**Kick-off memo: infrared battle quadcopter**

A toy brand wants us to make a small quadcopter for an indoor battle game. Children of eight and up fly in pairs and shoot at each other with infrared; a craft that has taken four hits lands. Others design the handset and charger. We build 100,000 aircraft a year under contract.

What the buyer needs:

- **Size:** it fits a box tray of 200 x 200 x 50 mm, with its blade protection fitted.
- **Mass:** aim for 40 g ready to fly. Above 55 g they refuse it.
- **Flight:** 7.5 minutes of hover on no more than 5.2 W, with full thrust at least 1.5 times the weight.
- **Battery:** the brand's own pack, one lithium polymer cell of 3.7 V and 220 mAh, rated 25C, 7 x 18 x 32 mm, on leads with a BT2.0 plug. We may use 80 % of its charge. A child lifts it out for every charge, without tools.
- **Game:** 940 nm light with a 38 kHz code. The craft shoots straight ahead, and level shots from any direction must count.
- **Radio:** 2.4 GHz, 15 m range.
- **Knocks:** after a bump into a wall at 1 m/s all rotors still turn. A blocked rotor must not burn anything out.
- **Repair:** a parent changes a broken propeller with one small screwdriver.
- **Safety:** EN 71 and EN 62115, for indoor use.

The cost aim is 9 dollars ex works, without pack, handset and box. The buyer sells on price, so choose accordingly.

We have our own assembly lines, a toolroom and a test cage. Our regular suppliers cover stamping, circuit boards, die casting, moulding in plastics and rubber, turned and headed parts, springs, foam and film cutting, extrusion, thermoforming, printing, plating, and catalogue motors and connectors.

## Design

**What 5.2 W has to lift**

The pack gives 0.22 Ah x 0.8 = 0.176 Ah. Spread over 7.5 minutes that is 1.4 A, or 5.2 W at 3.7 V. Everything follows from this.

Adding up the pieces gives about 46 g, or 0.45 N. Four 75 mm propellers sweep 0.0177 m², so the ideal hover power is 0.45^1.5 / √(2 x 1.2 x 0.0177) = 1.5 W. That leaves room for real blades, motors and gears. Propellers of 45 mm would need 75/45 times as much, 2.4 W, and the flight would shrink in proportion.

The rotor axes form a 94 mm square, which keeps 19 mm between neighbouring discs. Mass costs time too: at 55 g the power rises by a factor of (55/46)^1.5 = 1.3.

**Small motors need a gear**

I estimate 0.9 mN m for each rotor in hover, at about 8,000 rpm. A 7 x 16 mm coreless motor gives 0.64 mN m an ampere and has a winding of 0.74 ohm. Driving the propeller directly, it would take 1.4 A and lose 1.45 W in the winding, on top of 0.75 W at the shaft. Four of them need 8.8 W, which fails.

Through 4 : 1 at 85 %, the motor takes 0.9 / (4 x 0.85 x 0.64) = 0.41 A and loses 0.13 W. Full thrust takes 2 mN m at 11,000 rpm. That is 0.92 A at 44,000 motor rpm, and the voltage needed is 2.95 + 0.68 = 3.6 V. That leaves almost nothing for the cell's own voltage drop, so full thrust needs a well charged cell.

Brushless motors would last longer, but each needs a three-phase driver. The cost aim decides for brushed ones, with one transistor and one diode each.

**The motor lies in the arm**

An upright motor with a spur gear is 16 + 5 = 21 mm long. The pod's top is 21.3 mm above the ground, so the motor would become the foot and take every landing on its brush cap. I lay it inside the hollow arm instead, where vents cool it. A ten-tooth nylon pinion drives a 40-tooth acetal crown gear, module 0.3.

The teeth point down. Lift and tooth force then both push the gear's hub against the upper bush. That bush and the two saddles that seat the motor belong to the upper shell, so one moulding sets the mesh. The 0.35 mm of end float plays no part in it. A foam pad under the can presses it into the saddles.

Each 2 mm steel shaft runs in two moulded nylon bushes. Ball bearings would need eight bought rings an aircraft, and the cost aim rules them out. The tooth force is only 2 / 6 = 0.33 N.

**Two thin shells**

The body splits on one level plane, 15 mm above the ground. Both shells are polypropylene with a 0.7 mm wall. Our moulders want 0.9 mm for ABS, which is also denser: 0.9 x 1.05 / (0.7 x 0.90) makes the shells 1.5 times as heavy. That adds about 6 g and brings the flight down to some 6 minutes.

Nine 1.2 mm screws from below close the shells. Their bosses reach 1.8 mm into sockets of the lower shell and locate it. All vents, seats and bosses lie along the pull, so neither shell needs a side slide.

**Hit from every side with one receiver**

Receivers on four sides would mean four parts and more wiring. I use one, on the board, with a light pipe above it. A hollow cone in the pipe's top has 45° flanks. Polycarbonate reflects totally above about 40°, so level light turns down the pipe.

The cone stands above the fuselage, under a blue cover of dyed SAN that passes 940 nm. Pipe and rear window strip are one piece of black infrared-passing polycarbonate. The emitter looks out of the nose and is trapped between the shells.

**A cell that comes out after each flight**

The cell lies in a belly bay under a closed roof, which separates it from the board. A foam pad on the door presses it up. The pad is 3 mm thick and is squeezed to 1.95 mm, so it gives if the cell swells.

The ABS door snaps into its hinge and shuts with a moulded hairpin latch, which a fingertip frees. It opens by 196° and lies back on the tail, clear of the cell. The mated plugs lie loose behind the cell and lift out with it.

**Guards and propellers**

Each guard is an ABS hoop over 111° of the outer side, on two spokes of 1.9 mm. It stands 10.8 mm outside the blade tips at its middle. At 3.8 mm I estimate that it would reach the blades in a bump at 0.55 to 0.65 m/s. The wider gap gives it 10.8 / 3.8 = 2.84 times the travel. For that the spokes grow from 36 to 43 mm, the hoop grows by a little less, and stiffness falls with the cube of length. The speed thus rises by 2.84 x (36/43)^1.5 = 2.2 times, to between 1.2 and 1.4 m/s. Stouter spokes alone would add mass and block air; the wider guards add 0.4 g in all. ABS is stiffer than polypropylene, and two thin spokes block little of the downwash. The hoop ends in 3.2 mm balls, because a bare 1.2 mm end would be a point.

The propellers are polypropylene, which bends before it breaks. There are two hands, each moulded in blue for the front and black for the rear, so the pilot can see the heading. A spare drops onto the shaft until its screw catches, and the screw draws it home over the last 1.2 mm.

**Board, plugs and a blocked rotor**

One 0.8 mm board sits over the bay on two screws and four rests. It holds radio, controller, inertial sensor, receiver and motor switches. A blocked motor would draw about 3.6 A, as cell, leads and transistor add to its 0.74 ohm. The controller reads each motor's shunt, limits it to 1.2 A and stops all rotors after 0.2 s. Full throttle takes 4.1 A, allowing 1 A for each motor and 0.1 A for the rest, against 5.5 A from the cell (25 x 0.22) and a 5 A fuse.

Motors, lamps and emitter plug in, which suits line assembly better than soldering in the shell. The emitter's plug has three ways with the middle one empty. At 4.5 mm it can't enter a lamp's 3.25 mm socket. All leads run inside the arms and body, and none crosses the door's hinge.

**Tools for 100,000 a year**

At this volume every plastic piece is injection moulded. The shafts are cold headed, knurled, drilled and tapped; the foam is die cut. The bores that carry torque are held to ±0.035 mm.

**Assembly and service**

Bushes, lamps, pads, motors and rotor shafts go into the lower shell from above, then the board and its plugs. The upper shell, with bushes and cover already fitted, is lowered over the shafts and screwed from below. Guards, propellers, cell and door follow. A propeller comes off with one screw, and the guard below it with one more. To reach a motor, the nine shell screws come out and the upper shell lifts off with the rotors in it.

**Check against the memo**

- **Size:** met, about 193 x 193 x 41 mm over the guards, for a tray of 200 x 200 x 50 mm.
- **Mass:** the 40 g aim is missed at an estimated 46 g. The 55 g ceiling is met. With shell walls already at 0.7 mm I see no cheap way to save 6 g, so I ask the buyer whether 46 g will do.
- **Hover for 7.5 minutes at 5.2 W:** to be tested. The rotors should take 4 x (0.75 / 0.85 + 0.13) = 4.0 W; motor friction, board and lamps must fit in the rest.
- **Thrust:** to be tested. I expect 1.7 times the weight with a well charged cell, and less toward the end of a flight. The memo's 1.5 times needs 2.95 x 0.94 + 0.68 x 0.88 = 3.4 V at the motor, but the craft flies on down to 3.1 V, so it is missed there. If the buyer wants it until landing, the motors need a faster winding.
- **Battery:** met. The pack fits with 0.5 mm at each end and comes out without tools.
- **Level hits from all round, and 15 m of radio range:** to be tested. The guards' hoops and the turning blades stand partly in the way of level light. Toward each corner a hoop (26.8 to 30.5 mm up) hides nearly the whole cone (29.2 to 30.7 mm), so most level shots from there would be lost. Pipe and cover must rise until the cone clears the hoops' ends, 41 mm up, or the guards must pass 940 nm.
- **Code and aim:** the parts are provided, a 940 nm emitter that faces straight ahead and a 38 kHz receiver. Sending the code and landing after four hits are up to the controller's software, which isn't shown yet.
- **Bump at 1 m/s:** to be tested. I estimate that the guard reaches the blades only at 1.2 to 1.4 m/s. At 1 m/s it gives by 8 to 9 mm, and our test cage must also show that it springs back from that. A head-on bump strikes the hoops beyond their spokes; I have still to work out that travel.
- **Blocked rotor:** the current limit is provided; to be tested.
- **Propeller change:** one screw; the force to pull off the old one is to be tested. At the loose end of its tolerance the bore misses the knurl, and the drive rests on the tight top step and the screw. If these slip at 2 mN m, the bore needs a closer tolerance.
- **EN 71 and EN 62115:** to be tested. The door has no screw, and a market that demands a tool to reach the cell would need one. The cell fits the small-parts cylinder, so the test house must rule on this before tooling; a screw would break the memo's "without tools".
- **Cost:** not costed; the parts list must be priced against the 9 dollars before release. Brushed motors, moulded bushes and the single receiver serve it.

design.py (build123d, millimetres) builds the pieces and their assembly, and ends with product, the parts list, where each made piece names the folder of its shop programs. Part 1 of 2:

FILE: design.py
"""Sky Fighter: a toy infrared battle quadcopter with four geared rotors. The nose points to +y."""
import math
from functools import cache

from build123d import *


# ---- Layout
ROTOR = 47  # each rotor axis from both centre planes
SEAM = 15  # the shells meet here; the emitter lies on this plane
DRIVE_Z = 14  # of the motors' axes
ARM_ANGLE = 40  # motor axes from the x axis
WALL = 0.7  # of the shells, in PP: ABS needs 0.9, which would add 6 g to the aircraft
LID = 0.95  # wall of the cover
DRAFT = 1
PLAY = 0.1  # a side, between moulded pieces that nest
# side, end, sense seen from above (1 is anticlockwise), angle of the first blade
CORNERS = {"front right": (1, 1, 1, 39), "front left": (-1, 1, -1, 26), "rear left": (-1, -1, 1, 102), "rear right": (1, -1, -1, 80)}

# ---- Fuselage
NOSE, TAIL = 43.9, -39.2
# y, half width at the seam, chine x and z, shoulder x and z, crown z, half width of the belly at floor level
NOSE_ROWS = [(44.3, 6.3, 6.0, 17.4, 5.3, 18.3, 18.8, 1.5), (40, 10.3, 9.8, 18.1, 8.3, 20.1, 21.2, 3.5), (35, 13.7, 13.0, 19.0, 10.2, 21.6, 23.0, 6.4),
             (30, 16.2, 15.1, 19.9, 11.6, 22.7, 24.4, 9.2), (25, 16.4, 15.0, 21.5, 12.6, 23.7, 25.8, 10.3), (19, 16.6, 14.8, 23.0, 13.3, 24.6, 27.1, 10.4)]
BACK_ROWS = [NOSE_ROWS[-1], (13, 18.9, 15.0, 22.7, 13.1, 25.3, 27.8, 10.4), (8, 19.9, 15.4, 22.0, 12.7, 25.8, 28.3, 10.4), (0, 19.4, 16.6, 20.0, 12.1, 26.4, 28.8, 10.4),
             (-6, 18.7, 17.6, 18.2, 11.6, 26.7, 28.9, 10.4), (-13, 16.8, 15.8, 20.0, 11.0, 27.0, 29.0, 10.8), (-20, 14.0, 13.2, 23.6, 10.5, 27.2, 29.0, 11.6),
             (-27, 13.8, 13.2, 23.8, 9.9, 27.3, 28.9, 11.6), (-33, 13.5, 13.0, 23.8, 9.4, 27.3, 28.8, 9.0), (-36.5, 12.2, 11.7, 24.0, 9.1, 27.2, 28.6, 7.2), (-39.6, 9.8, 9.3, 24.8, 8.3, 27.1, 28.3, 5.5)]
BAND = 1.2  # upright band on each side of the seam
BELLY = 4
BELLY_LINE = [(NOSE - 0.1, 12.3), (27, BELLY), (-26.4, BELLY), (-27.2, 10), (TAIL + 0.2, 12)]  # y, z
# tabs of the lower shell that stand inside the upper one's rim: where on the outline, and the angle that points inward
HULL_TABS, TAB_L, TAB_H = [(12.1, 37.5, 214), (19.7, 4, 177), (4, TAIL, 90)], 1.1, 0.9
# vents in the right half of the underside: x, y, angle, length, width
UNDER_VENTS = [(29.5, 25, 45, 7.6, 3), (23, 18.4, 45, 7.6, 3.4), (17, -21.8, -40, 6, 3.6), (20.6, -18.4, -52, 8, 2.4), (15.4, 6.2, 90, 9, 2.2), (15, -5.4, 90, 7.4, 2.2), (5, -32.6, 90, 7.4, 2),
               (8.2, -32.1, 90, 6.4, 2), (8.5, 30.2, 90, 4.4, 2)]

# ---- Arms: distance from the rotor axis, then across (toward the tail) the leading edge, ridge and trailing edge, then ridge z
ARM_ROWS = {1: [(7, -6.1, -0.9, 5.8, 20.4), (12, -6.3, -0.8, 6.6, 21.2), (23, -6.6, 0, 8.5, 22.0), (34, -6.9, 0.7, 10.4, 22.4), (50, -7.3, 1.7, 13.1, 22.7)],
            -1: [(7, -6.3, -0.9, 5.2, 20.4), (12, -6.3, -0.8, 5.8, 21.2), (20, -5.8, -0.2, 7.1, 21.8), (28, -5.8, 0.3, 8.5, 22.3),
                 (35, -6.6, 0.7, 11.1, 22.7), (43, -9.3, 1.1, 12.5, 23.1), (50, -14.2, 1.5, 12.5, 23.3)]}
EAVES, ARM_CHINE, KEEL, KEEL_Z = 17, 13.3, 2.8, 8.8  # z of the roof's edge; z of the lower chine, half width and z of the keel
VENT_AT, VENT_SKEW, VENT_ROWS, VENT_W = (23.5, 0.8), 4.5, 4.1, 1.9
VENT_MID, VENT_BAR, VENT_SPAN = 4.2, 1.2, 12.8  # middle opening, bar between openings, all three
KEEL_VENT_AT, KEEL_VENT = 23.8, (3.8, 4.2)

# ---- Pods: a shield about the rotor axis that points forward
POD_PLAN = [(0, 15.5), (12.2, 7.8), (7.2, -14.5), (3, -16.8)]
POD_ROUND = 2.5
POD_SHOULDER, POD_TOP, POD_FLOOR = 20.2, 21.3, 7.5
POD_SCALES = 0.8, 0.58, 0.84  # of the plan, at shoulder, top and floor
# the openings under the gear of a front and a rear pod, and the ribs between them
POD_WINDOWS, POD_CROSS = {1: [(8.4, 4.8), (5.6, -8.4)], -1: [(8.4, 4.8), (4.9, -11.3), (2.2, -12.7)]}, 1.8
POD_TABS = {1: (6.1, 11.65, 238), -1: (7.9, -11.4, 167)}  # at the end that has no screw
FOOT_AT, FOOT_ROOT, FOOT_TIP = (3.8, 7), 3.4, 2.6

# ---- Screws and their bosses
SCREW_D, SCREW_L, SCREW_HEAD, SCREW_HIGH = 1.2, 4, 2.3, 1
PILOT, CLEAR, BOSS, WELL, SPIGOT, WELL_TOP = 0.9, 1.4, 2.6, 2.8, 1.8, SEAM - 0.6
GUARD_SCREW_D, GUARD_SCREW_L, GUARD_SCREW_HEAD, GUARD_SCREW_HIGH = 1.4, 5, 2.7, 1.16
GUARD_PILOT, GUARD_CLEAR, GUARD_BOSS = 1.1, 1.6, 2.8
SCREW_SEAT = SEAM - SPIGOT - 0.9
# each motor lies between a screw in the arm (along, across) and one in the pod (y) on its other side; last, the z where the pilot ends
ARM_SCREWS, POD_SCREWS, NOSE_SCREW = {1: (37, -3.7, 18), -1: (33, 5.7, 18.4)}, {1: (-11.6, 19.7), -1: (10.5, 19.7)}, (7.2, 37, 20.1)

# ---- Drive
MOTOR_D, MOTOR_L, MOTOR_SHAFT, MOTOR_E, MOTOR_NOSE = 7, 16, 1, 5, 2.5
MOTOR_FACE, SADDLES = 10.3, (13.5, 20.8)  # from the rotor axis
MOTOR_PAD = (6.2, 4.4, 1.5)  # squeezed by a third, it presses the can up into the upper shell's saddles with about 2 N
MODULE, PINION_TEETH, GEAR_TEETH, PRESSURE, SHIFT, BACKLASH = 0.3, 10, 40, 20, 0.3, 0.1
DEDENDUM = 1.4  # in modules: the tips stay clear when the mouldings are 0.1 off
RATIO = GEAR_TEETH / PINION_TEETH
PINION_L, PINION_BORE = 3.5, 0.99
KNURL_RISE, KNURL_L = 0.04, 2  # on the motor's shaft
GEAR_FACE = (5.9, 6.5, 7.1)  # radii of the crown teeth's sections
GEAR_WEB, GEAR_RIM, GEAR_HUB, GEAR_SPOKES, GEAR_SPOKE = 0.9, 5.4, 4.4, 5, 1.1
GEAR_ROOT = MODULE * (PINION_TEETH / 2 + SHIFT + DEDENDUM)  # above the motor axis
SHAFT_D, SHAFT_L, SHAFT_Z, GEAR_BORE = 2, 19, 11, 1.95
# A propeller's bore has three steps: tight on the shaft's end, tight on the knurl only, and clear of both.
# It drops on by hand until its screw catches, and the screw draws it home over the length of the grip.
PROP_BORES, PROP_GRIP, PROP_STEP = (1.92, 2.03, 2.12), 1.2, 0.2
BORE_BAND = 0.035  # either way, on the moulded bores that carry torque
BUSH_BORE, BUSH_D, BUSH_L, BUSH_FLANGE, BUSH_LIP, BUSH_SEAT = 2.15, 3.5, 3.2, 4.6, 0.6, 3.41
BUSH_BOSS, END_FLOAT = 5.4, 0.35
COLLAR_TOP, LOW_BUSH = 21.9, 10.3
# The teeth point down, so that lift and tooth force both hold the hub against the upper bush.
# That bush and the motor sit in the upper shell, which alone sets the mesh; the end float has no part in it.
GEAR_ENDS = (LOW_BUSH + BUSH_L + END_FLOAT, COLLAR_TOP - BUSH_L)

# ---- Propellers
PROP_R, BLADES, HUB_TOP, HUB_D, HUB_H, STEM_D, STEM_FOOT = 37.5, 3, 33, 5.3, 3, 3.9, 22.4
BLADE_PLAN = [(0.5, 2.45), (0.5, -1.3), (9.6, -8.6), (PROP_R - 0.3, -4), (PROP_R + 0.2, 2.6)]
# radius, trailing edge y, leading edge z, fall to the trailing edge, camber, thickness
BLADE_ROWS = [(0, -10.6, 32.2, 5.1, 0.8, 1), (19, -7.6, 32.1, 3.3, 0.6, 0.85), (39, -4.3, 31.9, 1.8, 0.35, 0.7)]
BLADE_LEAD, BLADE_EDGE = 3, 0.35  # the blade's edges end in a land
HUB_SCREW_D, HUB_SCREW_PITCH, HUB_SCREW_L, HUB_SCREW_HEAD, HUB_SCREW_HIGH = 1.2, 0.25, 4, 1.8, 0.7
HUB_SEAT = HUB_TOP - HUB_SCREW_HIGH - 0.1
TAP_DEPTH, TAP_DRILL, DRILL_DEPTH = 3, 0.95, 3.8

# ---- Guards, about the rotor axis with x along the diagonal
RING_D, RING_Z, RING_T, RING_SCREW, RING_STEP = 12.4, 20.5, 1.8, 4.5, (8.4, 0.8)  # the step inside its rim: diameter and depth
GUARD_BOSS_END = RING_Z + RING_T - GUARD_SCREW_L + 0.2
SPOKE_ANGLE, SPOKE_ASIDE, SPOKE_W, BALL_D = 30, 1.5, 1.9, 3.2
SPOKE_ROWS = [(4.6, 21.7, 2.1), (7.5, 22.1, 2.9), (20, 22.8, 2.8), (34, 24.1, 2.4), (45, 25.1, 2.6), (47.3, 27.2, 3.3), (49, 30.3, 3)]  # radius, z, height
# angle, radius, z, height, thickness
HOOP_ROWS = [(0, 49, 28.6, 3.7, 1.4), (15, 49, 29, 3.7, 1.3), (32, 49.1, 31, 3.7, 1.3), (44, 48.7, 34.8, 2.8, 1.2), (55.5, 47.2, 39.6, 1.7, 1.2)]  # far enough out to give in a bump without reaching the blades

# ---- Blue cover, dyed to pass infrared, and its window
COVER_SEAT, COVER_TOP, COVER_END = 26.5, 31.6, -41.7
# y, half width, z where the side leans in, half width and z of the top
COVER_ROWS = [(0.4, 8.3, 27.7, 7.6, 28.9), (-3, 8.6, 28.0, 7.1, 29.6), (-14, 8.2, 28.4, 5.2, COVER_TOP), (-38.5, 7.3, 28.2, 4.8, COVER_TOP), (COVER_END, 5.1, 28.2, 4.0, COVER_TOP)]
COVER_BROW, BROW_R = -0.9, 29  # the hollow front edge
COVER_SCREWS, COVER_PILOTS = [(0, -6), (4.2, -31.5)], (29.3, 30.4)  # driven before the shells are closed; the z where each pilot ends
COVER_BOSS, COVER_FOOT = 3, COVER_SEAT - 1.5
DECK_WINDOWS = [(0, -18.8, 13.4, 18.6), (-2.5, -29, 8, 9), (5.1, -7.2, 3.2, 9), (-5.1, -7.2, 3.2, 9)]  # x, y, width, length
SLOT_W, SLOT_START = 2, -26.5
WINDOW_FLANGE = (4, 1)
RECEIVER, RECEIVER_Y = (5, 4, 4), -16.5
# a light pipe over the receiver: the hollow cone in its top stands clear of the fuselage, and turns level shots from all round down it
PIPE_TOP, PIPE_FOOT, PIPE_CONE, PIPE_GAP = 3.8, 3, 3, 0.4
PIPE_Y = RECEIVER_Y - SLOT_START + PLAY / 2  # from the window's origin

# ---- Battery bay and door
CELL, CELL_Y, PAD = (18, 32, 7), 2, (12, 16, 3)  # a 701830 cell is 32 long with its protection board
CELL_ROOM, LEAD_IN, LEG = (19.2, 33), (1, 2.3), (4, 3)  # lead-in out and up; each corner leg across and along
PAD_SQUEEZED, PAD_CORNER, DOOR_T = 1.95, 1, 1.05
CELL_Z = BELLY + DOOR_T + PAD_SQUEEZED
BAY_W, BAY_FRONT, BAY_TOP, MOUTH_Z = CELL_ROOM[0] + 2 * LEAD_IN[0], 25.2, CELL_Z + CELL[2], CELL_Z - 0.3
DOOR_GAP, DOOR_RIB, DOOR_SLOT, DOOR_SLOTS = 0.2, 1.4, (7, 1.8), (24.6, 3.5)  # the slots cool the cell: size, and steps along and across
HINGE_Y, KNUCKLE = -24.5, 3.6
HINGE_Z, BAY_REAR = BELLY + KNUCKLE / 2, HINGE_Y - 4
TRUNNION, HINGE_ARM = (1.8, 0.8), (8, 1.1)  # diameter and length; length of the arm that it springs on, and the slit beside this
HINGE_BEND = 4.5  # degrees that an arm gives while its trunnion snaps in
# the door folds right back until it lies on the tip of the tail, with the switch's lever in a slot; forced further, it comes unsnapped
TAIL_TIP = Vector(HINGE_Y - BELLY_LINE[-1][0], BELLY_LINE[-1][1] - HINGE_Z)
DOOR_FOLD = math.atan2(TAIL_TIP.Y, TAIL_TIP.X) - math.asin(KNUCKLE / 2 / TAIL_TIP.length)
DOOR_OPEN, LEVER_SLOT, LEVER_SLOT_Y = 180 + int(math.degrees(DOOR_FOLD)), (5.6, 3), HINGE_Y + 8.1
LATCH_W, LATCH_H, LATCH_T, LATCH_BARB, LATCH_BEND = 8, 12, 1.1, 0.7, 8
NOOK = (10, 1.9)  # width and depth of the recess for a fingertip, in which the latch's nib is sunk

# ---- Electrics
BOARD_Z, BOARD_T, BOARD_SCREW = 16.8, 0.8, 13.2
BOARD_PLAN = [(12.5, 20), (12.5, 3.5), (15.5, 3.5), (15.5, -3.5), (12.5, -3.5), (12.5, -20), (5.5, -20), (5.5, -27.9), (3.9, -29.9), (3.9, -35.6)]
BOARD_RESTS = [(side * 7.5, y) for side in (1, -1) for y in (17.5, -14.3)]  # on the bay's roof, under the plugs
TAIL_GRIP = (4, -35)  # width and y of the ribs of both shells that hold the board behind the switch
PITCH, PIN_HOLE, SWITCH_PITCH, SWITCH_HOLE = 1.25, 0.5, 2.5, 0.9
LAMP_SOCKET, EMITTER_SOCKET, SWITCH_Y = (8.2, 11.8), 15.5, -32  # the rows of pins
SOCKET_H, SOCKET_BACK, SOCKET_FRONT, PLUG_IN, PLUG_OUT = 3.5, 1.05, 4.45, 3, 1.2  # Molex PicoBlade 53048 and 51021
LAMP_WAYS, EMITTER_WAYS = 2, 3  # the emitter's middle way is empty: its plug enters no lamp socket, and a lamp's plug closes no circuit in its socket
ARM_SOCKET, ARM_PITCH, ARM_SOCKET_BODY, ARM_PLUG = (9.3, 17.2), 1.2, (4.2, 4.5, 1.4), (3.2, 4, 1.3)  # Molex Pico-EZmate 78171 and 78172, mated from above
CELL_PITCH, CELL_PLUG, CELL_PLUG_L, CELL_PLUG_Y = 2, (6, 3), (5, 7, 3.5), -19.4  # BT2.0: section; plug, socket, and how deep they engage
POWER_X, POWER_YS, POWER_HOLE, RELIEF_HOLE = 3.6, (-23.6, -26.1), 0.9, 1.3  # the power leads come up through holes on the left, and are soldered on the right
SWITCH, SWITCH_LEVER, SWITCH_TRAVEL = (8.5, 3.7, 3.5), (1.5, 1.5, 5), 2
AERIAL_AT, AERIAL_HOLE = (-1.6, 10.9), 0.7
LED_D, LED_FLANGE, LED_L, LED_LEGS, LED_PITCH = 3, 3.8, 5.2, 1.5, 2.54  # 3 mm (T-1) lamp
CELL_LEAD, MOTOR_LEAD, SIGNAL_LEAD = 1.1, 0.7, 0.5
LAMP_AT, LAMP_SEAT = 32.5, 12
EMITTER_Y = NOSE - LED_L

UP = (Align.CENTER, Align.CENTER, Align.MIN)
DOWN = (Align.CENTER, Align.CENTER, Align.MAX)
LEAN = math.tan(math.radians(DRAFT))
FORWARD = Location((0, 0, 0), (0, 0, 90))


# ---------------------------------------------------------------- places
def pod_place(side, end):
    return Pos(side * ROTOR, end * ROTOR, 0)


def arm_place(side, end):
    """At the rotor axis, with x inward along the motor."""
    return pod_place(side, end) * Rot(0, 0, math.degrees(math.atan2(-end * math.sin(math.radians(ARM_ANGLE)), -side * math.cos(math.radians(ARM_ANGLE)))))


def arm_point(side, end, along, across=0, z=0):
    return (arm_place(side, end) * Pos(along, side * across, z)).position


def guard_place(side, end):
    return pod_place(side, end) * Rot(0, 0, math.degrees(math.atan2(end, side)))


def motor_place(side, end):
    return arm_place(side, end) * Pos(MOTOR_FACE, 0, DRIVE_Z) * Rot(0, -90, 0)


PODS = [corner[:2] for corner in CORNERS.values()]
# x, y, and the z where the pilot ends
SHELL_SCREWS = [*(point for side, end in PODS for point in (arm_point(side, end, *ARM_SCREWS[end]), Vector(side * ROTOR, end * ROTOR + POD_SCREWS[end][0], POD_SCREWS[end][1]))), Vector(NOSE_SCREW)]
BOARD_TOP = BOARD_Z + BOARD_T
ARM_SOCKETS, LAMP_SOCKETS = ([Location((side * x, end * y, BOARD_TOP), (0, 0, -90 * side)) for side, end in PODS] for x, y in (ARM_SOCKET, LAMP_SOCKET))
EMITTER_SOCKET_PLACE = Pos(0, EMITTER_SOCKET, BOARD_TOP)
CELL_PLUG_PLACE = Pos((CELL_PLUG_L[0] - CELL_PLUG_L[1]) / 2, CELL_PLUG_Y, BELLY + DOOR_T + PLAY + CELL_PLUG[1] / 2) * Rot(0, 90, 90)  # the mated pair lies loose behind the cell
SWITCH_PLACE = Pos(0, SWITCH_Y, BOARD_Z) * Rot(0, 180, 0)


# ---------------------------------------------------------------- modelling helpers
def even(rows, count):
    """Rows at even steps, on curves that pass through the given ones and never overshoot them."""
    steps = [b[0] - a[0] for a, b in zip(rows, rows[1:])]
    rates = [[(v - u) / h for u, v in zip(a, b)] for a, b, h in zip(rows, rows[1:], steps)]
    slopes = [rates[0], *([2 * p * q / (p + q) if p * q > 0 else 0 for p, q in zip(a, b)] for a, b in zip(rates, rates[1:])), rates[-1]]
    out = []
    for i in range(count):
        s, k = i * sum(steps) / (count - 1), 0
        while k < len(steps) - 1 and s / steps[k] > 1:
            s, k = s - steps[k], k + 1
        t, h = s / steps[k], steps[k]
        out.append([(1 + 2 * t) * (1 - t) ** 2 * a + t * (1 - t) ** 2 * h * p + t * t * (3 - 2 * t) * b + t * t * (t - 1) * h * q for a, b, p, q in zip(rows[k], rows[k + 1], slopes[k], slopes[k + 1])])
    return out


def both_sides(half):
    """An outline from its right half."""
    return [*half, *((-x, y) for x, y in reversed(half) if x)]


def inset(sections, wall):
    """The sections of the room that lies one wall inside those given, each (x, [(y, z), ...])."""
    out = []
    for k, (x, points) in enumerate(sections):
        neighbours = [section for section in sections[max(k - 1, 0):k + 2] if section[0] != x]
        ring = [Vector(p) for p in points]
        turn = math.copysign(1, sum(a.cross(b).Z for a, b in zip(ring, ring[1:] + ring[:1])))
        inward = [Vector(a.Y - b.Y, b.X - a.X).normalized() * turn for a, b in zip(ring, ring[1:] + ring[:1])]
        moved = []
        for i, point in enumerate(ring):
            mitre = (inward[i - 1] + inward[i]) / (1 + inward[i - 1].dot(inward[i]))
            slope = max(abs((Vector(other[i]) - point).dot(mitre.normalized()) / (at - x)) for at, other in neighbours)
            moved.append(tuple(point + mitre * wall * math.hypot(1, slope))[:2])
        out.append((x, moved))
    return out


def lofted(sections, place, crowns=(), ruled=False):
    """A solid along x through the sections. The points named in crowns are the middles of arcs."""
    wires = []
    for x, points in sections:
        ring = [Vector(x, y, z) for y, z in points]
        ring.append(ring[0])
        wires.append(Wire([Edge.make_three_point_arc(*ring[i:i + 3]) if i + 1 in crowns else Edge.make_line(*ring[i:i + 2]) for i in range(len(points)) if i not in crowns]))
    return Solid.make_loft(wires, ruled).moved(place)


def post(at, d, start, stop, lean=LEAN):
    """A round boss or core pin, d across at z = start, that grows by its draft toward z = stop."""
    plane = Plane((tuple(at)[0], tuple(at)[1], start), z_dir=(0, 0, stop - start))
    high = abs(stop - start)
    return Solid.make_cone(d / 2, d / 2 + lean * high, high, plane) if lean else Solid.make_cylinder(d / 2, high, plane)


def rib(place, length, width, start, stop, lean=LEAN / 2):
    """A rib or pocket, length by width at z = start, that grows by its draft toward z = stop."""
    grow = lean * abs(stop - start)
    ends = [Wire.make_polygon([(i * (length / 2 + g), j * (width / 2 + g), z) for i, j in ((1, 1), (-1, 1), (-1, -1), (1, -1))]) for z, g in ((start, 0), (stop, grow))]
    return Solid.make_loft(ends, True).moved(place)


def rod(place, d, start, stop, z=SEAM):
    """A cylinder along the place's x."""
    return Solid.make_cylinder(d / 2, stop - start, Plane((start, 0, z), z_dir=(1, 0, 0))).moved(place)


def slab(start, stop, size=150):
    return Solid.make_box(size, size, abs(stop - start), Plane((-size / 2, -size / 2, min(start, stop))))


def side_view(points, wall):
    """A side outline (y, z), drawn right across the fuselage, one wall smaller all round."""
    outline = inset([(-30, points), (30, points)], wall)[0][1]
    return Solid.extrude(Face(Wire.make_polygon([(-30, y, z) for y, z in outline])), (60, 0, 0))


# ---------------------------------------------------------------- the skin
def fuselage(half, wall):
    """The upper (half = 1) or lower (-1) fuselage, running on past the seam."""
    past = SEAM - 3 * half
    with BuildPart() as body:
        for rows, count in ((NOSE_ROWS, 8), (BACK_ROWS, 19)):
            sections = []
            for y, wide, chine, chine_z, shoulder, shoulder_z, crown, belly in even(rows, count):
                rest = [(chine, chine_z), (shoulder, shoulder_z), (0, crown)] if half > 0 else [(belly, 0)]
                sections.append((y, both_sides([(wide + 0.1, past), (wide - 0.04, SEAM + half * BAND), *rest])))
            inner = inset(sections, wall)
            if rows is BACK_ROWS:
                inner[0] = joint
            joint = inner[-1]
            add(lofted(inner, FORWARD, (4,) if half > 0 else ()))
        ends = [(NOSE - 0.7, SEAM + 20), (TAIL + 0.7, SEAM + 20)] if half > 0 else BELLY_LINE
        add(side_view([(NOSE + 0.14, SEAM - 4 * half), *ends, (TAIL - 0.14, SEAM - 4 * half)], wall), mode=Mode.INTERSECT)
    return body.part


def arm(side, end, half, wall):
    sections = []
    for along, lead, ridge, trail, ridge_z in even(ARM_ROWS[end], 12):
        edge_z, past = (EAVES if half > 0 else ARM_CHINE), SEAM - 2.5 * half
        middle = [(ridge, ridge_z)] if half > 0 else [(-KEEL, KEEL_Z), (KEEL, KEEL_Z)]
        points = [(lead - 0.08, past), (lead + 0.06, edge_z), *middle, (trail - 0.06, edge_z), (trail + 0.08, past)]
        sections.append((along, [(side * y, z) for y, z in points]))
    return lofted(inset(sections, wall), arm_place(side, end))


@cache
def pod(half, wall):
    shoulder, top, floor = POD_SCALES
    # z, scale of the plan, and how far the inner face lies in and toward the seam, in walls
    if half > 0:
        rows = [(SEAM - 2, 1.006, 1, 0), (SEAM + BAND + 0.3, 0.995, 1, 0.26), (POD_SHOULDER, shoulder, 0.72, 0.83), (POD_TOP, top, 0.2, 1)]
    else:
        rows = [(SEAM + 2, 1.006, 1, 0), (SEAM - BAND + 0.2, 0.997, 1, 0.15), (POD_FLOOR, floor, 0.75, 1)]
    outlines = []
    for z, size, inward, drop in rows:
        outline = [(x * size, y * size) for x, y in both_sides(POD_PLAN)]
        with BuildSketch(Plane.XY.offset(z - half * drop * wall)) as plan:
            Polygon(*inset([(0, outline), (1, outline)], inward * wall)[0][1][::-1], align=None)
            fillet(plan.vertices(), POD_ROUND * size - inward * wall)
        outlines.append(plan.sketch.face().outer_wire())
    return Solid.make_loft(outlines, True)


@cache
def airframe(half, wall=0):
    """Fuselage, arms and pods on one side of the seam: their skin, or with a wall the room inside."""
    parts = [fuselage(half, wall), *(arm(side, end, half, wall) for side, end in PODS), *(pod(half, wall).moved(pod_place(side, end)) for side, end in PODS)]
    with BuildPart() as frame:
        for part in parts:
            add(part)
        add(slab(SEAM, SEAM - 10 * half), mode=Mode.SUBTRACT)
    return frame.part


def cover_plan(grow):
    with BuildSketch() as plan:
        Polygon(*both_sides([(wide + grow, y + grow * (y > 0) - grow * (y == COVER_END)) for y, wide, *_ in reversed(COVER_ROWS)]), align=None)
        with Locations((0, COVER_BROW + BROW_R)):
            Circle(BROW_R - grow, mode=Mode.SUBTRACT)
    return plan.sketch


def guard_seat(grow, start):
    """The recess for a guard's ring, with a groove for each spoke."""
    with BuildPart() as seat:
        with BuildSketch(Plane.XY.offset(start)):
            Circle(RING_D / 2 + grow)
            with Locations(*[Rot(0, 0, way * SPOKE_ANGLE) * Pos(RING_D / 2 + 2, way * SPOKE_ASIDE) for way in (1, -1)]):
                Rectangle(8, SPOKE_W + 2 * grow)
            if grow == PLAY:
                Circle(BUSH_BOSS / 2, mode=Mode.SUBTRACT)
        extrude(amount=3)
    return seat.part


def saddle(side, end, along):
    """A rib of the upper shell that seats the motor. Its two horns reach into the lower shell, and line up the arm's edges."""
    place = arm_place(side, end)
    lead, _, trail, _ = min(even(ARM_ROWS[end], 87), key=lambda row: abs(row[0] - along))[1:]
    horn = lambda edge, way: [(way * 12, SEAM + 8), (way * 12, SEAM), (edge, SEAM), (edge, DRIVE_Z + 0.4), (edge - way * 0.4, DRIVE_Z), (way * (MOTOR_D / 2 + 0.3), DRIVE_Z), (way * (MOTOR_D / 2 - 0.1), DRIVE_Z + 0.6)]
    with BuildPart() as web:
        with BuildSketch(Plane.YZ.offset(along)):
            Polygon(*[(side * y, z) for y, z in horn(lead + WALL + PLAY, -1) + horn(trail - WALL - PLAY, 1)[::-1]][::side], align=None)
            with Locations((0, DRIVE_Z)):
                Circle(MOTOR_D / 2, mode=Mode.SUBTRACT)
        extrude(amount=WALL, both=True)
        add(rib(Pos(along, 0), WALL, 18, DRIVE_Z - 1, SEAM + 9), mode=Mode.INTERSECT)
    return web.part.moved(place)


def cradle(side, end, along):
    """A rib of the lower shell that guides the motor, with play, and ends the pocket of its pad."""
    place = arm_place(side, end)
    return rib(place * Pos(along, 0), WALL, 18, DRIVE_Z - 1.5, KEEL_Z - 1) - rod(place, MOTOR_D + 4 * PLAY, along - 2, along + 2, DRIVE_Z)


def emitter_cradle(half):
    """A rib on each side of the emitter's flange."""
    return [rib(Pos(0, y), 6, WALL, SEAM, SEAM + 9 * half) - rod(FORWARD, LED_D, y - 2, y + 2) for y in (EMITTER_Y - WALL / 2 - PLAY, EMITTER_Y + 1 + WALL / 2 + PLAY)]


def emitter_port():
    return rod(FORWARD, LED_D + 2 * PLAY, NOSE - 2, NOSE + 1)


def lamp_bore(side, end):
    return post(arm_point(side, end, LAMP_AT), LED_D - 0.04, LAMP_SEAT + 0.1, KEEL_Z - 0.2, 0)


def bush_seat(side, end, mouth, far):
    """A bore for a bush, with a lead-in at its mouth."""
    at, way = pod_place(side, end).position, math.copysign(1, far - mouth)
    return post(at, BUSH_SEAT, mouth - 0.1 * way, far, 0) + post(at, BUSH_SEAT, mouth + 0.3 * way, mouth - 0.1 * way, 0.6)


# ---------------------------------------------------------------- upper shell
@cache
def upper_room(depth=3, size=150):
    """All that lies under the upper shell, to a depth below the seam."""
    ribs = emitter_cradle(1)
    ribs += [post(at, BOSS, SEAM - SPIGOT, POD_TOP + 5) for at in SHELL_SCREWS]
    ribs += [extrude(cover_plan(WALL + PLAY).moved(Pos(0, 0, COVER_SEAT - WALL)), 5, mode=Mode.PRIVATE)]
    ribs += [post(at, COVER_BOSS + 2 * (PLAY + WALL), COVER_FOOT - WALL, COVER_SEAT) for at in COVER_SCREWS]
    ribs += [rib(Pos(0, TAIL_GRIP[1]), TAIL_GRIP[0], WALL, BOARD_TOP, COVER_SEAT)]
    bores = [post(at, PILOT + 0.05, SEAM - SPIGOT - 0.1, at.Z, -0.6 * LEAN) for at in SHELL_SCREWS]
    bores += [emitter_port()]
    for side, end in PODS:
        screw = (guard_place(side, end) * Pos(RING_SCREW, 0)).position
        ribs += [rib(arm_place(side, end) * Pos(LAMP_AT, 0), 2, WALL, LAMP_SEAT + 1 + PLAY, POD_TOP + 3)]  # keeps the lamp in its seat
        ribs += [*(saddle(side, end, along) for along in SADDLES), guard_seat(WALL, RING_Z - WALL).moved(guard_place(side, end))]
        ribs += [post(pod_place(side, end).position, BUSH_BOSS, COLLAR_TOP - BUSH_L + BUSH_LIP, POD_TOP), post(screw, GUARD_BOSS, GUARD_BOSS_END, POD_TOP)]
        bores += [bush_seat(side, end, COLLAR_TOP - BUSH_L + BUSH_LIP, COLLAR_TOP)]
    with BuildPart() as room:
        add(airframe(1, WALL))
        add(slab(SEAM, SEAM - depth, size))
        add(ribs, mode=Mode.SUBTRACT)
        add(bores)
    return room.part


def vents():
    """Two rows of three openings, the outer ones rounded."""
    with BuildPart() as cutter:
        with BuildSketch(Plane.XY.offset(EAVES + 1.2)):
            with GridLocations(1, VENT_ROWS, 1, 2):
                SlotOverall(VENT_SPAN, VENT_W)
            with GridLocations(VENT_MID + VENT_BAR, 1, 2, 1):
                Rectangle(VENT_BAR, 3 * VENT_ROWS, mode=Mode.SUBTRACT)
        extrude(amount=5)
    return cutter.part


@cache
def upper_windows():
    """Vents, recesses and holes that open to the top."""
    with BuildPart() as pocket:
        extrude(cover_plan(PLAY).moved(Pos(0, 0, COVER_SEAT)), 5)
        with BuildSketch(Plane.XY.offset(COVER_SEAT + 1)):
            for x, y, width, length in DECK_WINDOWS:
                with Locations((x, y)):
                    RectangleRounded(width, length, 1)
        extrude(amount=-WALL - 1)
        add([post(at, COVER_BOSS + 2 * PLAY, COVER_FOOT, COVER_SEAT + 0.1) + post(at, CLEAR, COVER_FOOT - WALL, COVER_SEAT, 0) for at in COVER_SCREWS])
    cutters = [pocket.part]
    for side, end in PODS:
        screw = (guard_place(side, end) * Pos(RING_SCREW, 0)).position
        cutters += [vents().moved(arm_place(side, end) * Location((VENT_AT[0], side * VENT_AT[1], 0), (0, 0, side * VENT_SKEW)))]
        cutters += [guard_seat(PLAY, RING_Z).moved(guard_place(side, end)) + post(screw, GUARD_PILOT, GUARD_BOSS_END, RING_Z + 1, 0)]
    return cutters


@cache
def upper_skin():
    with BuildPart() as skin:
        add(airframe(1))
        add([post(pod_place(side, end).position, BUSH_BOSS, COLLAR_TOP, RING_Z - 0.3, 0) for side, end in PODS])  # collars round the bushes
    return skin.part


def make_upper_shell():
    with BuildPart() as shell:
        add(upper_skin())
        add(slab(SEAM, SEAM - 2.5, 140))
        add(upper_room(), mode=Mode.SUBTRACT)
        add(upper_windows(), mode=Mode.SUBTRACT)
    return shell.part


# ---------------------------------------------------------------- lower shell
def cell_room(wall=0):
    """The cell's room, which flares toward the door; with a wall, the roof and skirt round it."""
    out, up = LEAD_IN
    rows = [(BAY_TOP + wall, wall), (MOUTH_Z + up + wall / 5, wall + LEAN * (BAY_TOP - MOUTH_Z - up)), (MOUTH_Z + wall / 5, out + wall)]
    rows += [(BELLY, out + wall + LEAN * (MOUTH_Z - BELLY))] if wall else []
    corners = ((1, 1), (-1, 1), (-1, -1), (1, -1))
    return Solid.make_loft([Wire.make_polygon([(i * (CELL_ROOM[0] / 2 + grow), CELL_Y + j * (CELL_ROOM[1] / 2 + grow), z) for i, j in corners]) for z, grow in rows], True)


def cell_cage():
    """A closed roof between the cell and the board, on four corner legs. The gaps pass leads, latch and a fingertip."""
    wide, long = CELL_ROOM
    with BuildPart() as cage:
        add(cell_room(WALL))
        with BuildSketch(Plane.XY.offset(BELLY - 1)):
            with Locations((0, CELL_Y)):
                Rectangle(2 * wide, long - 2 * LEG[1])
                Rectangle(wide - 2 * LEG[0], 2 * long)
                Rectangle(wide - 2 * PLAY, long - 2 * PLAY, mode=Mode.SUBTRACT)
        extrude(amount=BAY_TOP, mode=Mode.SUBTRACT)
    return cage.part


def nook(wall=0):
    """The recess ahead of the latch; with a wall, the ledge over it that the barb catches on."""
    return rib(Pos(0, BAY_FRONT + 3), NOOK[0] + 2 * wall, 7 + 2 * wall, BELLY + NOOK[1] + wall, BELLY - 1, LEAN)


def bay():
    """The door's opening, the cell's room, and the room in which the door's knuckles and latch move."""
    with BuildPart() as room:
        add(rib(Pos(0, (BAY_FRONT + BAY_REAR) / 2), BAY_W, BAY_FRONT - BAY_REAR, MOUTH_Z, BELLY - 1, LEAN))
        add([cell_room(), nook()])
        with BuildSketch(Plane.YZ):
            clear, front = KNUCKLE / 2 + PLAY, HINGE_Y + KNUCKLE / 2 + 0.5
            knee = HINGE_Y + clear * math.tan(DOOR_FOLD / 2)
            Polygon((BAY_REAR, MOUTH_Z), (front, MOUTH_Z), (front, HINGE_Z + clear), (knee, HINGE_Z + clear), (BAY_REAR, HINGE_Z + clear + (knee - BAY_REAR) * math.tan(DOOR_FOLD)), align=None)
        extrude(amount=BAY_W / 2, both=True)
    return room.part


def hinge_seat(side):
    """A block beside the bay that overhangs the door's knuckle, and the slot in it, open upward, on whose floor the trunnion lies."""
    d, long = TRUNNION
    block = rib(Pos(side * (BAY_W / 2 + 1), HINGE_Y), 4.4, d + 2 * (PLAY + WALL), BELLY + KNUCKLE + 2 * WALL - PLAY, BELLY)
    slot = rib(Pos(side * (BAY_W + long - PLAY) / 2, HINGE_Y), long + PLAY, d + 2 * PLAY, HINGE_Z - d / 2 - PLAY, BELLY + KNUCKLE + 2)
    return block, slot


def seam_tab(place):
    """A rib on the lower shell's wall that rises inside the upper shell's rim; the place is on the outline, and its x points inward."""
    with BuildPart() as tab:
        with BuildSketch(Plane.XZ):
            face, back = WALL + PLAY, WALL + PLAY + TAB_L
            Polygon((0.3, POD_FLOOR), (back + 0.1, POD_FLOOR), (back, SEAM + TAB_H), (face + 0.4, SEAM + TAB_H), (face, SEAM + TAB_H - 0.5), (face, SEAM), (0.3, SEAM), align=None)
        extrude(amount=WALL, both=True)
        add(rib(Pos(), 6, WALL, SEAM + 2, POD_FLOOR - 1), mode=Mode.INTERSECT)
    return tab.part.moved(place)


def mirrored(x, y, angle):
    return [Location((x, y), angle), Location((-x, y), 180 - angle)]


@cache
def lower_room(depth=3, size=150):
    """All that lies over the lower shell, to a height above the seam."""
    ribs = [*emitter_cradle(-1), cell_cage(), nook(WALL)]
    ribs += [post(at, WELL + 2 * WALL, WELL_TOP, POD_FLOOR - 2) for at in SHELL_SCREWS]
    ribs += [rib(Pos(0, TAIL_GRIP[1]), TAIL_GRIP[0], WALL, BOARD_Z, POD_FLOOR)]
    ribs += [rib(Pos(*at), 2, WALL, BOARD_Z, BAY_TOP + WALL / 2) for at in BOARD_RESTS]
    ribs += [seam_tab(place) for tab in HULL_TABS for place in mirrored(*tab)]
    bores = [post(at, BOSS + 2 * PLAY, SEAM - SPIGOT, SEAM, 0.08) for at in SHELL_SCREWS]
    bores += [emitter_port()]
    for side in (1, -1):
        block, slot = hinge_seat(side)
        ribs += [block, post((side * BOARD_SCREW, 0), BOSS, BOARD_Z, BELLY), rib(Pos(side * BOARD_SCREW, 0), 9, WALL, BAY_TOP + WALL / 2, BELLY)]
        bores += [slot, post((side * BOARD_SCREW, 0), PILOT, BOARD_Z + 0.1, BOARD_Z - SCREW_L - 0.5, 0)]
    for side, end in PODS:
        place, lamp = arm_place(side, end), arm_point(side, end, LAMP_AT)
        ribs += [*(cradle(side, end, along) for along in SADDLES), post(lamp, LED_D + 2 * WALL, LAMP_SEAT, POD_FLOOR)]
        ribs += [rib(place * Pos(along, 0), WALL, 4, DRIVE_Z - MOTOR_D / 2 + 1.4, POD_FLOOR) for along in (MOTOR_FACE - WALL / 2 - PLAY, MOTOR_FACE + MOTOR_L + WALL / 2 + PLAY)]  # end stops for the motor
        ribs += [post(pod_place(side, end).position, BUSH_SEAT + 2 * WALL, LOW_BUSH + BUSH_L - BUSH_LIP, POD_FLOOR)]
        ribs += [rib(pod_place(side, end), *size, POD_FLOOR + 2, POD_FLOOR) for size in ((30, WALL), (WALL, 30))]
        ribs += [seam_tab(pod_place(side, end) * tab) for tab in mirrored(*POD_TABS[end])]
        bores += [bush_seat(side, end, LOW_BUSH + BUSH_L - BUSH_LIP, LOW_BUSH - PLAY), post(pod_place(side, end).position, BUSH_SEAT - 0.2, POD_FLOOR, LOW_BUSH), lamp_bore(side, end)]
        bores += [post(foot_at(side, end), FOOT_TIP - 2 * WALL, 2 * WALL, POD_FLOOR + WALL + 0.1, 0.05)]
    with BuildPart() as room:
        add(airframe(-1, WALL))
        add(slab(SEAM, SEAM + depth, size))
        add(ribs, mode=Mode.SUBTRACT)
        add(bores)
    return room.part


def foot_at(side, end):
    return side * (ROTOR + FOOT_AT[0]), end * ROTOR + FOOT_AT[1]


def gear_windows(end):
    """Openings in the pod's floor round the lower bush, which hangs on a cross of ribs."""
    with BuildPart() as cutter:
        with BuildSketch(Plane.XY.offset(POD_FLOOR - 1)) as plan:
            Polygon(*both_sides(POD_WINDOWS[end])[::-1], align=None)
            Circle(BUSH_BOSS / 2 + 0.3, mode=Mode.SUBTRACT)
            Rectangle(30, POD_CROSS, mode=Mode.SUBTRACT)
            Rectangle(POD_CROSS, 30, mode=Mode.SUBTRACT)
            fillet(plan.vertices(), 0.5)
        extrude(amount=1 + WALL + 0.1)
    return cutter.part


@cache
def lower_windows():
    """The bay, screw wells, vents and holes that open to the bottom."""
    cutters = [bay(), rib(Pos(0, SWITCH_Y), SWITCH_LEVER[0] + SWITCH_TRAVEL + 1, SWITCH_LEVER[1] + 1, SEAM - 3, POD_FLOOR)]
    cutters += [post(at, WELL, SCREW_SEAT, POD_FLOOR - 3) + post(at, CLEAR, SCREW_SEAT - 1, SEAM - SPIGOT, 0) for at in SHELL_SCREWS]
    cutters += [post((side * BOARD_SCREW, 0), CLEAR, BOARD_Z - SCREW_L - 0.5 - WALL, BELLY - 1) for side in (1, -1)]  # these core out the board's posts
    cutters += [rib(place, length, width, ARM_CHINE - 0.3, BELLY) for x, y, angle, length, width in UNDER_VENTS for place in mirrored(x, y, angle)]
    for side, end in PODS:
        cutters += [gear_windows(end).moved(pod_place(side, end))]
        cutters += [rib(arm_place(side, end) * Pos(KEEL_VENT_AT, 0), *KEEL_VENT, KEEL_Z + WALL + 0.5, POD_FLOOR)]
    return cutters


@cache
def lower_skin():
    with BuildPart() as foot:
        Cone(FOOT_TIP / 2, FOOT_ROOT / 2, POD_FLOOR + 0.3, align=UP)
        fillet(foot.edges().sort_by(Axis.Z)[0], 1)
    with BuildPart() as skin:
        add(airframe(-1))
        add([foot.part.moved(Pos(*foot_at(side, end))) for side, end in PODS])
    return skin.part


def make_lower_shell():
    with BuildPart() as shell:
        add(lower_skin())
        add(slab(SEAM, SEAM + 2, 140))
        add(lower_room(), mode=Mode.SUBTRACT)
        add(lower_windows(), mode=Mode.SUBTRACT)
    return shell.part


# ---------------------------------------------------------------- cover, window, door
def cover_body(wall=0):
    sections = [(y, both_sides([(wide + 0.05, COVER_SEAT - 2), (wide - 0.04, lean_z), (top, top_z)])) for y, wide, lean_z, top, top_z in COVER_ROWS]
    roof = COVER_TOP - wall  # flat, for the window's flange
    sections = [(y, [(x, roof if z > roof - 0.5 else z) for x, z in points]) for y, points in inset(sections, wall)]
    with BuildPart() as body:
        add(lofted(sections, FORWARD, ruled=True))
        add(side_view([(3, COVER_SEAT - 4), (3, COVER_TOP + 3), (COVER_END + 0.3, COVER_TOP + 3), (COVER_END + 0.01, COVER_SEAT - 4)], wall), mode=Mode.INTERSECT)
        add(post((0, COVER_BROW + BROW_R), 2 * (BROW_R + wall), COVER_SEAT - 3, COVER_TOP + 1, 0), mode=Mode.SUBTRACT)
        add(slab(COVER_SEAT, COVER_SEAT - 5), mode=Mode.SUBTRACT)
    return body.part


def cover_room(depth=3):
    """All that lies under the cover, to a depth below its rim."""
    with BuildPart() as room:
        add(cover_body(LID))
        add(slab(COVER_SEAT, COVER_SEAT - depth))
        add([post(at, COVER_BOSS, COVER_FOOT, COVER_TOP) for at in COVER_SCREWS], mode=Mode.SUBTRACT)
        add([post(at, PILOT + 0.1, COVER_FOOT - 0.1, end, -0.6 * LEAN) for at, end in zip(COVER_SCREWS, COVER_PILOTS)])
    return room.part


def cover_slot():
    """It runs along the top and down the tail wall."""
    with BuildPart() as slot:
        with BuildSketch(Plane.XY.offset(COVER_TOP - LID)):
            with Locations((0, COVER_END)):
                SlotOverall(2 * (SLOT_START - COVER_END), SLOT_W, rotation=90)
        extrude(amount=LID + 1)
        add(rib(Pos(0, COVER_END), SLOT_W - 0.08, 2 * LID + 0.8, COVER_SEAT, COVER_TOP - LID))
    return slot.part


def make_cover():
    with BuildPart() as cover:
        add(cover_body())
        add(slab(COVER_SEAT, COVER_FOOT - 0.5, 140))
        add(cover_room(), mode=Mode.SUBTRACT)
        add(cover_slot(), mode=Mode.SUBTRACT)
    return cover.part


def make_window():
    """A strip that fills the cover's slot, on a flange that is cemented under it and carries the light pipe; the origin is on the flange, at the slot's round end."""
    drop = COVER_TOP - LID - BOARD_TOP - RECEIVER[2] - PIPE_GAP
    length, wide, thick = SLOT_START - COVER_END - 0.25, SLOT_W - PLAY, WINDOW_FLANGE[1]
    with BuildPart() as window:
        with BuildSketch():
            with Locations((0, -length / 2 + 1)):
                RectangleRounded(WINDOW_FLANGE[0], length - 0.2, 0.8)
            Rectangle(wide, PIPE_Y, align=(Align.CENTER, Align.MIN))
        extrude(amount=-thick)
        with Locations((0, PIPE_Y)):
            Cone(PIPE_FOOT / 2, PIPE_TOP / 2, drop, align=DOWN)
            Cone(0, PIPE_CONE / 2, PIPE_CONE / 2, align=DOWN, mode=Mode.SUBTRACT)
        with BuildSketch():
            with Locations((0, -wide / 2)):
                Circle(wide / 2)
                Rectangle(wide, length - wide / 2, align=(Align.CENTER, Align.MAX))
        extrude(amount=LID)
        add(rib(Pos(0, 0.6 - length), wide - 0.1, 1.1, COVER_SEAT - COVER_TOP + LID, 0, 0.05 / (COVER_TOP - LID - COVER_SEAT)))  # the leg down the tail wall
    return window.part


DOOR_HALF = BAY_W / 2 - DOOR_GAP
DOOR_TONGUE = DOOR_HALF - DOOR_T - HINGE_ARM[1]  # half the width of the plate between the arms
LATCH_FACE = BAY_FRONT - DOOR_GAP
LATCH_ROOT = LATCH_FACE - 2 * LATCH_T - 2
LATCH_TOP = BELLY + LATCH_H
LATCH_CATCH = BELLY + NOOK[1] + WALL + PLAY


def make_door():
    arm, stop, barb = HINGE_ARM[0], CELL_Y + CELL_ROOM[1] / 2, BAY_FRONT + LATCH_BARB
    with BuildPart() as door:
        with BuildSketch(Plane.XY.offset(BELLY)) as plate:
            with Locations((0, HINGE_Y + arm)):
                Rectangle(2 * DOOR_HALF, LATCH_FACE - HINGE_Y - arm, align=(Align.CENTER, Align.MIN))
                Rectangle(2 * DOOR_TONGUE, arm, align=(Align.CENTER, Align.MAX))
            fillet(plate.vertices().group_by(Axis.Y)[-1], 0.6)
            with Locations((0, LATCH_ROOT + LATCH_T)):
                Rectangle(NOOK[0], 10, align=(Align.CENTER, Align.MIN), mode=Mode.SUBTRACT)
            with Locations((0, CELL_Y)):
                with GridLocations(DOOR_SLOTS[1], DOOR_SLOTS[0], 5, 2):
                    SlotOverall(*DOOR_SLOT, rotation=90, mode=Mode.SUBTRACT)
                with GridLocations(4 * DOOR_SLOTS[1], DOOR_SLOTS[0] / 3, 2, 2):
                    SlotOverall(*DOOR_SLOT, rotation=90, mode=Mode.SUBTRACT)
            with Locations((0, LEVER_SLOT_Y)):
                RectangleRounded(*LEVER_SLOT, 0.8, mode=Mode.SUBTRACT)
        extrude(amount=DOOR_T)
        with BuildSketch(Plane.YZ) as lip:  # the rear edge curls up round the axis
            rear = HINGE_Y - KNUCKLE / 2
            Polygon((rear, BELLY), (HINGE_Y, BELLY), (HINGE_Y, BELLY + DOOR_T), (rear + DOOR_T, BELLY + DOOR_T), (rear + DOOR_T, HINGE_Z + 0.6), (rear, HINGE_Z + 0.6), align=None)
            for corner, radius in (((rear, BELLY), KNUCKLE / 2 - PLAY), ((rear + DOOR_T, BELLY + DOOR_T), KNUCKLE / 2 - PLAY - DOOR_T)):
                fillet(lip.vertices().sort_by_distance(corner)[0], radius)
        extrude(amount=DOOR_TONGUE, both=True)
        with BuildSketch(*[Plane.YZ.offset(side * (DOOR_HALF - DOOR_RIB / 2)) for side in (1, -1)]):  # a rib along each edge, which shuts on the cage's front leg
            Polygon((HINGE_Y + arm, BELLY), (stop + 2.5, BELLY), (stop + 2, MOUTH_Z), (stop + 0.5, MOUTH_Z), (stop - 1, BELLY + 1.5), (CELL_Y - 6, MOUTH_Z - PLAY), (HINGE_Y + arm, MOUTH_Z - PLAY), align=None)
        extrude(amount=DOOR_RIB / 2, both=True)
        with BuildSketch(*[Plane.YZ.offset(side * (DOOR_HALF - DOOR_T / 2)) for side in (1, -1)]):  # the hinge's arms
            Polygon((HINGE_Y, BELLY), (HINGE_Y + arm, BELLY), (HINGE_Y + arm, MOUTH_Z - PLAY), (HINGE_Y + arm - 1.5, BELLY + KNUCKLE), (HINGE_Y, BELLY + KNUCKLE), align=None)
            with Locations((HINGE_Y, HINGE_Z)):
                Circle(KNUCKLE / 2)
        extrude(amount=DOOR_T / 2, both=True)
        for side in (1, -1):  # trunnions, bevelled on top so that they snap in
            with BuildSketch(Plane.YZ.offset(side * DOOR_HALF)):
                with Locations((HINGE_Y, HINGE_Z)):
                    Circle(TRUNNION[0] / 2)
            extrude(amount=side * TRUNNION[1])
            with BuildSketch(Plane.XZ.offset(-HINGE_Y)):
                Polygon(*[(side * (DOOR_HALF + x), HINGE_Z + z) for x, z in ((TRUNNION[1], 0), (TRUNNION[1], TRUNNION[0] / 2), (DOOR_GAP, TRUNNION[0] / 2))][::side], align=None)
            extrude(amount=TRUNNION[0], both=True, mode=Mode.SUBTRACT)
        with BuildSketch(Plane.YZ) as latch:  # a hairpin spring with a barb, which a fingertip at the nib frees; the nib ends flush with the belly
            Polygon((LATCH_ROOT, BELLY), (LATCH_ROOT + LATCH_T, BELLY), (LATCH_ROOT + LATCH_T + 0.15, LATCH_TOP - LATCH_T), (LATCH_FACE - LATCH_T - 0.7, LATCH_TOP - LATCH_T),
                    (LATCH_FACE - LATCH_T, BELLY), (LATCH_FACE, BELLY), (LATCH_FACE, LATCH_CATCH), (barb, LATCH_CATCH), (barb, LATCH_CATCH + 0.4),
                    (LATCH_FACE - 0.4, LATCH_CATCH + 3), (LATCH_FACE - 0.8, LATCH_TOP), (LATCH_ROOT + 0.2, LATCH_TOP), align=None)
            fillet(latch.vertices().group_by(Axis.Y)[-1], 1.5)
            fillet(latch.vertices().filter_by(lambda v: abs(v.Y - LATCH_TOP + LATCH_T) < 1e-6), 0.45)
        extrude(amount=LATCH_W / 2, both=True)
    return door.part

def pad(width, length, thick):
    with BuildPart() as foam:
        with BuildSketch():
            RectangleRounded(width, length, PAD_CORNER)
        extrude(amount=thick)
    return foam.part


def make_pad():  # presses the cell against the bay's roof, and gives when it swells
    return pad(*PAD)


def make_motor_pad():
    return pad(*MOTOR_PAD)


# ---------------------------------------------------------------- guard and propellers
def oval(radius, angle, z, width, height, radial):
    """An upright oval on a circle about z, facing along the radius or along the circle."""
    out = Vector(1, 0, 0).rotate(Axis.Z, angle)
    plane = Plane(out * radius + (0, 0, z), x_dir=(0, 0, 1), z_dir=out if radial else Vector(0, 0, 1).cross(out))
    points = [plane.from_local_coords((height / 2 * math.cos(k * math.pi / 6), width / 2 * math.sin(k * math.pi / 6))) for k in range(12)]
    return Wire([Edge.make_spline(points, periodic=True, parameters=list(range(13)))])


HOOP = even([*((-angle, *rest) for angle, *rest in HOOP_ROWS[:0:-1]), *HOOP_ROWS], 17)
SPOKE = even(SPOKE_ROWS, 28)
BALLS = [Vector(radius, 0, z).rotate(Axis.Z, angle) for angle, radius, z, *_ in (HOOP[0], HOOP[-1])]


def make_guard():
    hoop = Solid.make_loft([oval(radius, angle, z, thick, high, False) for angle, radius, z, high, thick in HOOP])
    spokes = [Solid.make_loft([oval(radius, way * SPOKE_ANGLE, z, SPOKE_W, high, True) for radius, z, high in SPOKE]) for way in (1, -1)]
    spokes = [spoke.moved(Pos(Vector(0, way * SPOKE_ASIDE).rotate(Axis.Z, way * SPOKE_ANGLE))) for spoke, way in zip(spokes, (1, -1))]
    with BuildPart() as guard:
        with BuildSketch(Plane.XY.offset(RING_Z)):
            Circle(RING_D / 2)
            Circle(BUSH_BOSS / 2 + PLAY, mode=Mode.SUBTRACT)
            with Locations((RING_SCREW, 0)):
                Circle(GUARD_CLEAR / 2, mode=Mode.SUBTRACT)
        extrude(amount=RING_T)
        with BuildSketch(Plane.XY.offset(RING_Z + RING_T)):
            Circle(RING_STEP[0] / 2)
            with Locations((RING_SCREW, 0)):
                Circle(GUARD_SCREW_HEAD / 2 + PLAY, mode=Mode.SUBTRACT)
        extrude(amount=-RING_STEP[1], mode=Mode.SUBTRACT)
        add(spokes)
        add(hoop)
        with Locations(*BALLS):
            Sphere(BALL_D / 2)
    return guard.part


def blade_sheet(hand, under=None):
    """The cambered, twisted sheet that a blade is cut from; with under, what lies below its middle surface down to that z."""
    sections = []
    for radius, trail, z, fall, camber, thick in BLADE_ROWS:
        line = [(BLADE_LEAD, z, BLADE_EDGE), ((BLADE_LEAD + trail) / 2, z - fall / 2 + camber, thick), (trail, z - fall, BLADE_EDGE)]
        if under is None:
            points = [(y, z + t / 2) for y, z, t in line] + [(y, z - t / 2) for y, z, t in reversed(line)]
        else:
            points = [(y, z) for y, z, t in line] + [(trail, under), (BLADE_LEAD, under)]
        sections.append((radius, [(hand * y, z) for y, z in points]))
    return lofted(sections, Location(), (1, 4) if under is None else (1,))


def blade_plan(hand, grow=0):
    with BuildPart() as prism:
        with BuildSketch(Plane.XY.offset(STEM_FOOT - 10)) as plan:
            Polygon(*[(x, hand * y) for x, y in BLADE_PLAN][::hand], align=None)
            for corner, radius in ((2, 1), (3, 0.8), (4, 2.4)):
                fillet(plan.vertices().sort_by_distance((BLADE_PLAN[corner][0], hand * BLADE_PLAN[corner][1]))[0], radius)
            if grow:
                offset(amount=grow)
        extrude(amount=30)
    return prism.part


def propeller(hand):
    blade = blade_sheet(hand) & blade_plan(hand)
    top = SHAFT_Z + SHAFT_L
    tight, guide, mouth = (d / 2 for d in PROP_BORES)
    grip, bite = top - PROP_GRIP, top - DRILL_DEPTH - PROP_GRIP  # where the two upper steps begin; the knurl ends level with the drilled hole
    with BuildPart() as prop:
        with PolarLocations(0, BLADES):
            add(blade)
        with Locations((0, 0, STEM_FOOT)):
            Cylinder(STEM_D / 2 - 0.2, HUB_TOP - STEM_FOOT, align=UP, mode=Mode.SUBTRACT)
        with BuildSketch(Plane.XZ):
            Polygon((mouth + 0.25, STEM_FOOT), (STEM_D / 2 - 0.1, STEM_FOOT), (STEM_D / 2, HUB_TOP - HUB_H - 0.9), (HUB_D / 2, HUB_TOP - HUB_H), (HUB_D / 2, HUB_TOP - 0.3), (HUB_D / 2 - 0.3, HUB_TOP),
                    (HUB_SCREW_HEAD / 2 + 0.1, HUB_TOP), (HUB_SCREW_HEAD / 2 + 0.1, HUB_SEAT), (HUB_SCREW_D / 2 + 0.05, HUB_SEAT), (HUB_SCREW_D / 2 + 0.05, top),
                    (tight, top), (tight, grip), (guide, grip - PROP_STEP), (guide, bite), (mouth, bite - PROP_STEP), (mouth, STEM_FOOT + 0.4), align=None)
        revolve(axis=Axis.Z)
    return prop.part


def make_propeller_a():  # turns anticlockwise
    return propeller(1)


def make_propeller_b():  # turns clockwise
    return propeller(-1)


# ---------------------------------------------------------------- gearing
BASE_R = MODULE * PINION_TEETH / 2 * math.cos(math.radians(PRESSURE))


def half_tooth(radius):
    """Half the angle, in radians, that a pinion tooth takes up at this radius."""
    involute = lambda angle: math.tan(angle) - angle
    pressure = math.radians(PRESSURE)
    return (math.pi / 2 + 2 * SHIFT * math.tan(pressure)) / PINION_TEETH + involute(pressure) - involute(math.acos(min(BASE_R / radius, 1)))


def make_pinion():
    root, tip = MODULE * (PINION_TEETH / 2 + SHIFT - DEDENDUM), MODULE * (PINION_TEETH / 2 + SHIFT + 1)
    flank = [BASE_R, MODULE * (PINION_TEETH / 2 + SHIFT), tip]
    at = lambda radius, way: (radius * math.cos(half_tooth(radius)), way * radius * math.sin(half_tooth(radius)))
    with BuildSketch() as tooth:
        with BuildLine():
            for way in (1, -1):
                ThreePointArc(*[at(radius, way) for radius in flank])
            Line(at(tip, 1), at(tip, -1))
            Polyline(at(BASE_R, 1), at(root - 0.1, 1), at(root - 0.1, -1), at(BASE_R, -1))
        make_face()
    with BuildPart() as pinion:
        with BuildSketch():
            Circle(root)
            with PolarLocations(0, PINION_TEETH):
                add(tooth.sketch)
        extrude(amount=PINION_L)
        Cylinder(PINION_BORE / 2, PINION_L, align=UP, mode=Mode.SUBTRACT)
        Cone(PINION_BORE / 2 + 0.15, PINION_BORE / 2, 0.3, align=UP, mode=Mode.SUBTRACT)
    return pinion.part


def crown_tooth():
    """At each radius the tooth is that of the rack which rolls on the pinion there."""
    sections = []
    for radius in GEAR_FACE:
        rolling = radius / RATIO
        slope = math.tan(math.acos(BASE_R / rolling))
        half = lambda depth: rolling * (math.pi / PINION_TEETH - half_tooth(rolling)) - BACKLASH / 2 + (depth - rolling) * slope
        tip = max(GEAR_ROOT - (DEDENDUM + 1) * MODULE, rolling - (half(rolling) - 0.06) / slope)
        knee = GEAR_ROOT - (DEDENDUM - 1) * MODULE
        sections.append((radius, both_sides([(half(knee), GEAR_ROOT + 0.1), (half(knee), knee), (half(tip), tip)])))
    return lofted(sections, Location(), ruled=True)


def make_crown_gear():
    """The origin is where the motor's axis meets the rotor's."""
    low, high = (z - DRIVE_Z for z in GEAR_ENDS)
    tooth = crown_tooth()
    with BuildPart() as gear:
        with BuildSketch(Plane.XY.offset(GEAR_ROOT)) as web:
            Circle(GEAR_RIM)
            Circle(GEAR_HUB / 2 + 0.3, mode=Mode.SUBTRACT)
            with PolarLocations(GEAR_RIM / 2, GEAR_SPOKES):
                Rectangle(GEAR_RIM + 1, GEAR_SPOKE, mode=Mode.SUBTRACT)
            fillet(web.vertices(), 0.4)
            Circle(GEAR_HUB / 2 - 0.4)
        with Locations((0, 0, GEAR_ROOT)):
            Cylinder(GEAR_FACE[-1] + 0.15, GEAR_WEB, align=UP)
        extrude(amount=GEAR_WEB, mode=Mode.SUBTRACT)
        with BuildSketch(Plane.XZ):
            bore = GEAR_BORE / 2
            Polygon((bore + 0.2, low), (GEAR_HUB / 2 - 0.05, low), (GEAR_HUB / 2, GEAR_ROOT + GEAR_WEB), (GEAR_HUB / 2 - 0.03, high), (bore + 0.2, high), (bore, high - 0.3), (bore, low + 0.3), align=None)
        revolve(axis=Axis.Z)
        with PolarLocations(0, GEAR_TEETH, 180 / GEAR_TEETH):
            add(tooth)
    return gear.part


def make_shaft():
    """Tapped for the propeller's screw."""
    # the knurls under gear and propeller rise to 2.06 across, which passes the bushes; they are drawn smooth
    with BuildPart() as shaft:
        Cylinder(SHAFT_D / 2, SHAFT_L, align=UP)
        chamfer(shaft.edges().sort_by(Axis.Z)[0], 0.3)
        chamfer(shaft.edges().sort_by(Axis.Z)[-1], 0.1)
        with Locations((0, 0, SHAFT_L)):
            Hole(HUB_SCREW_D / 2, TAP_DEPTH)
            Hole(TAP_DRILL / 2, DRILL_DEPTH)
    return shaft.part
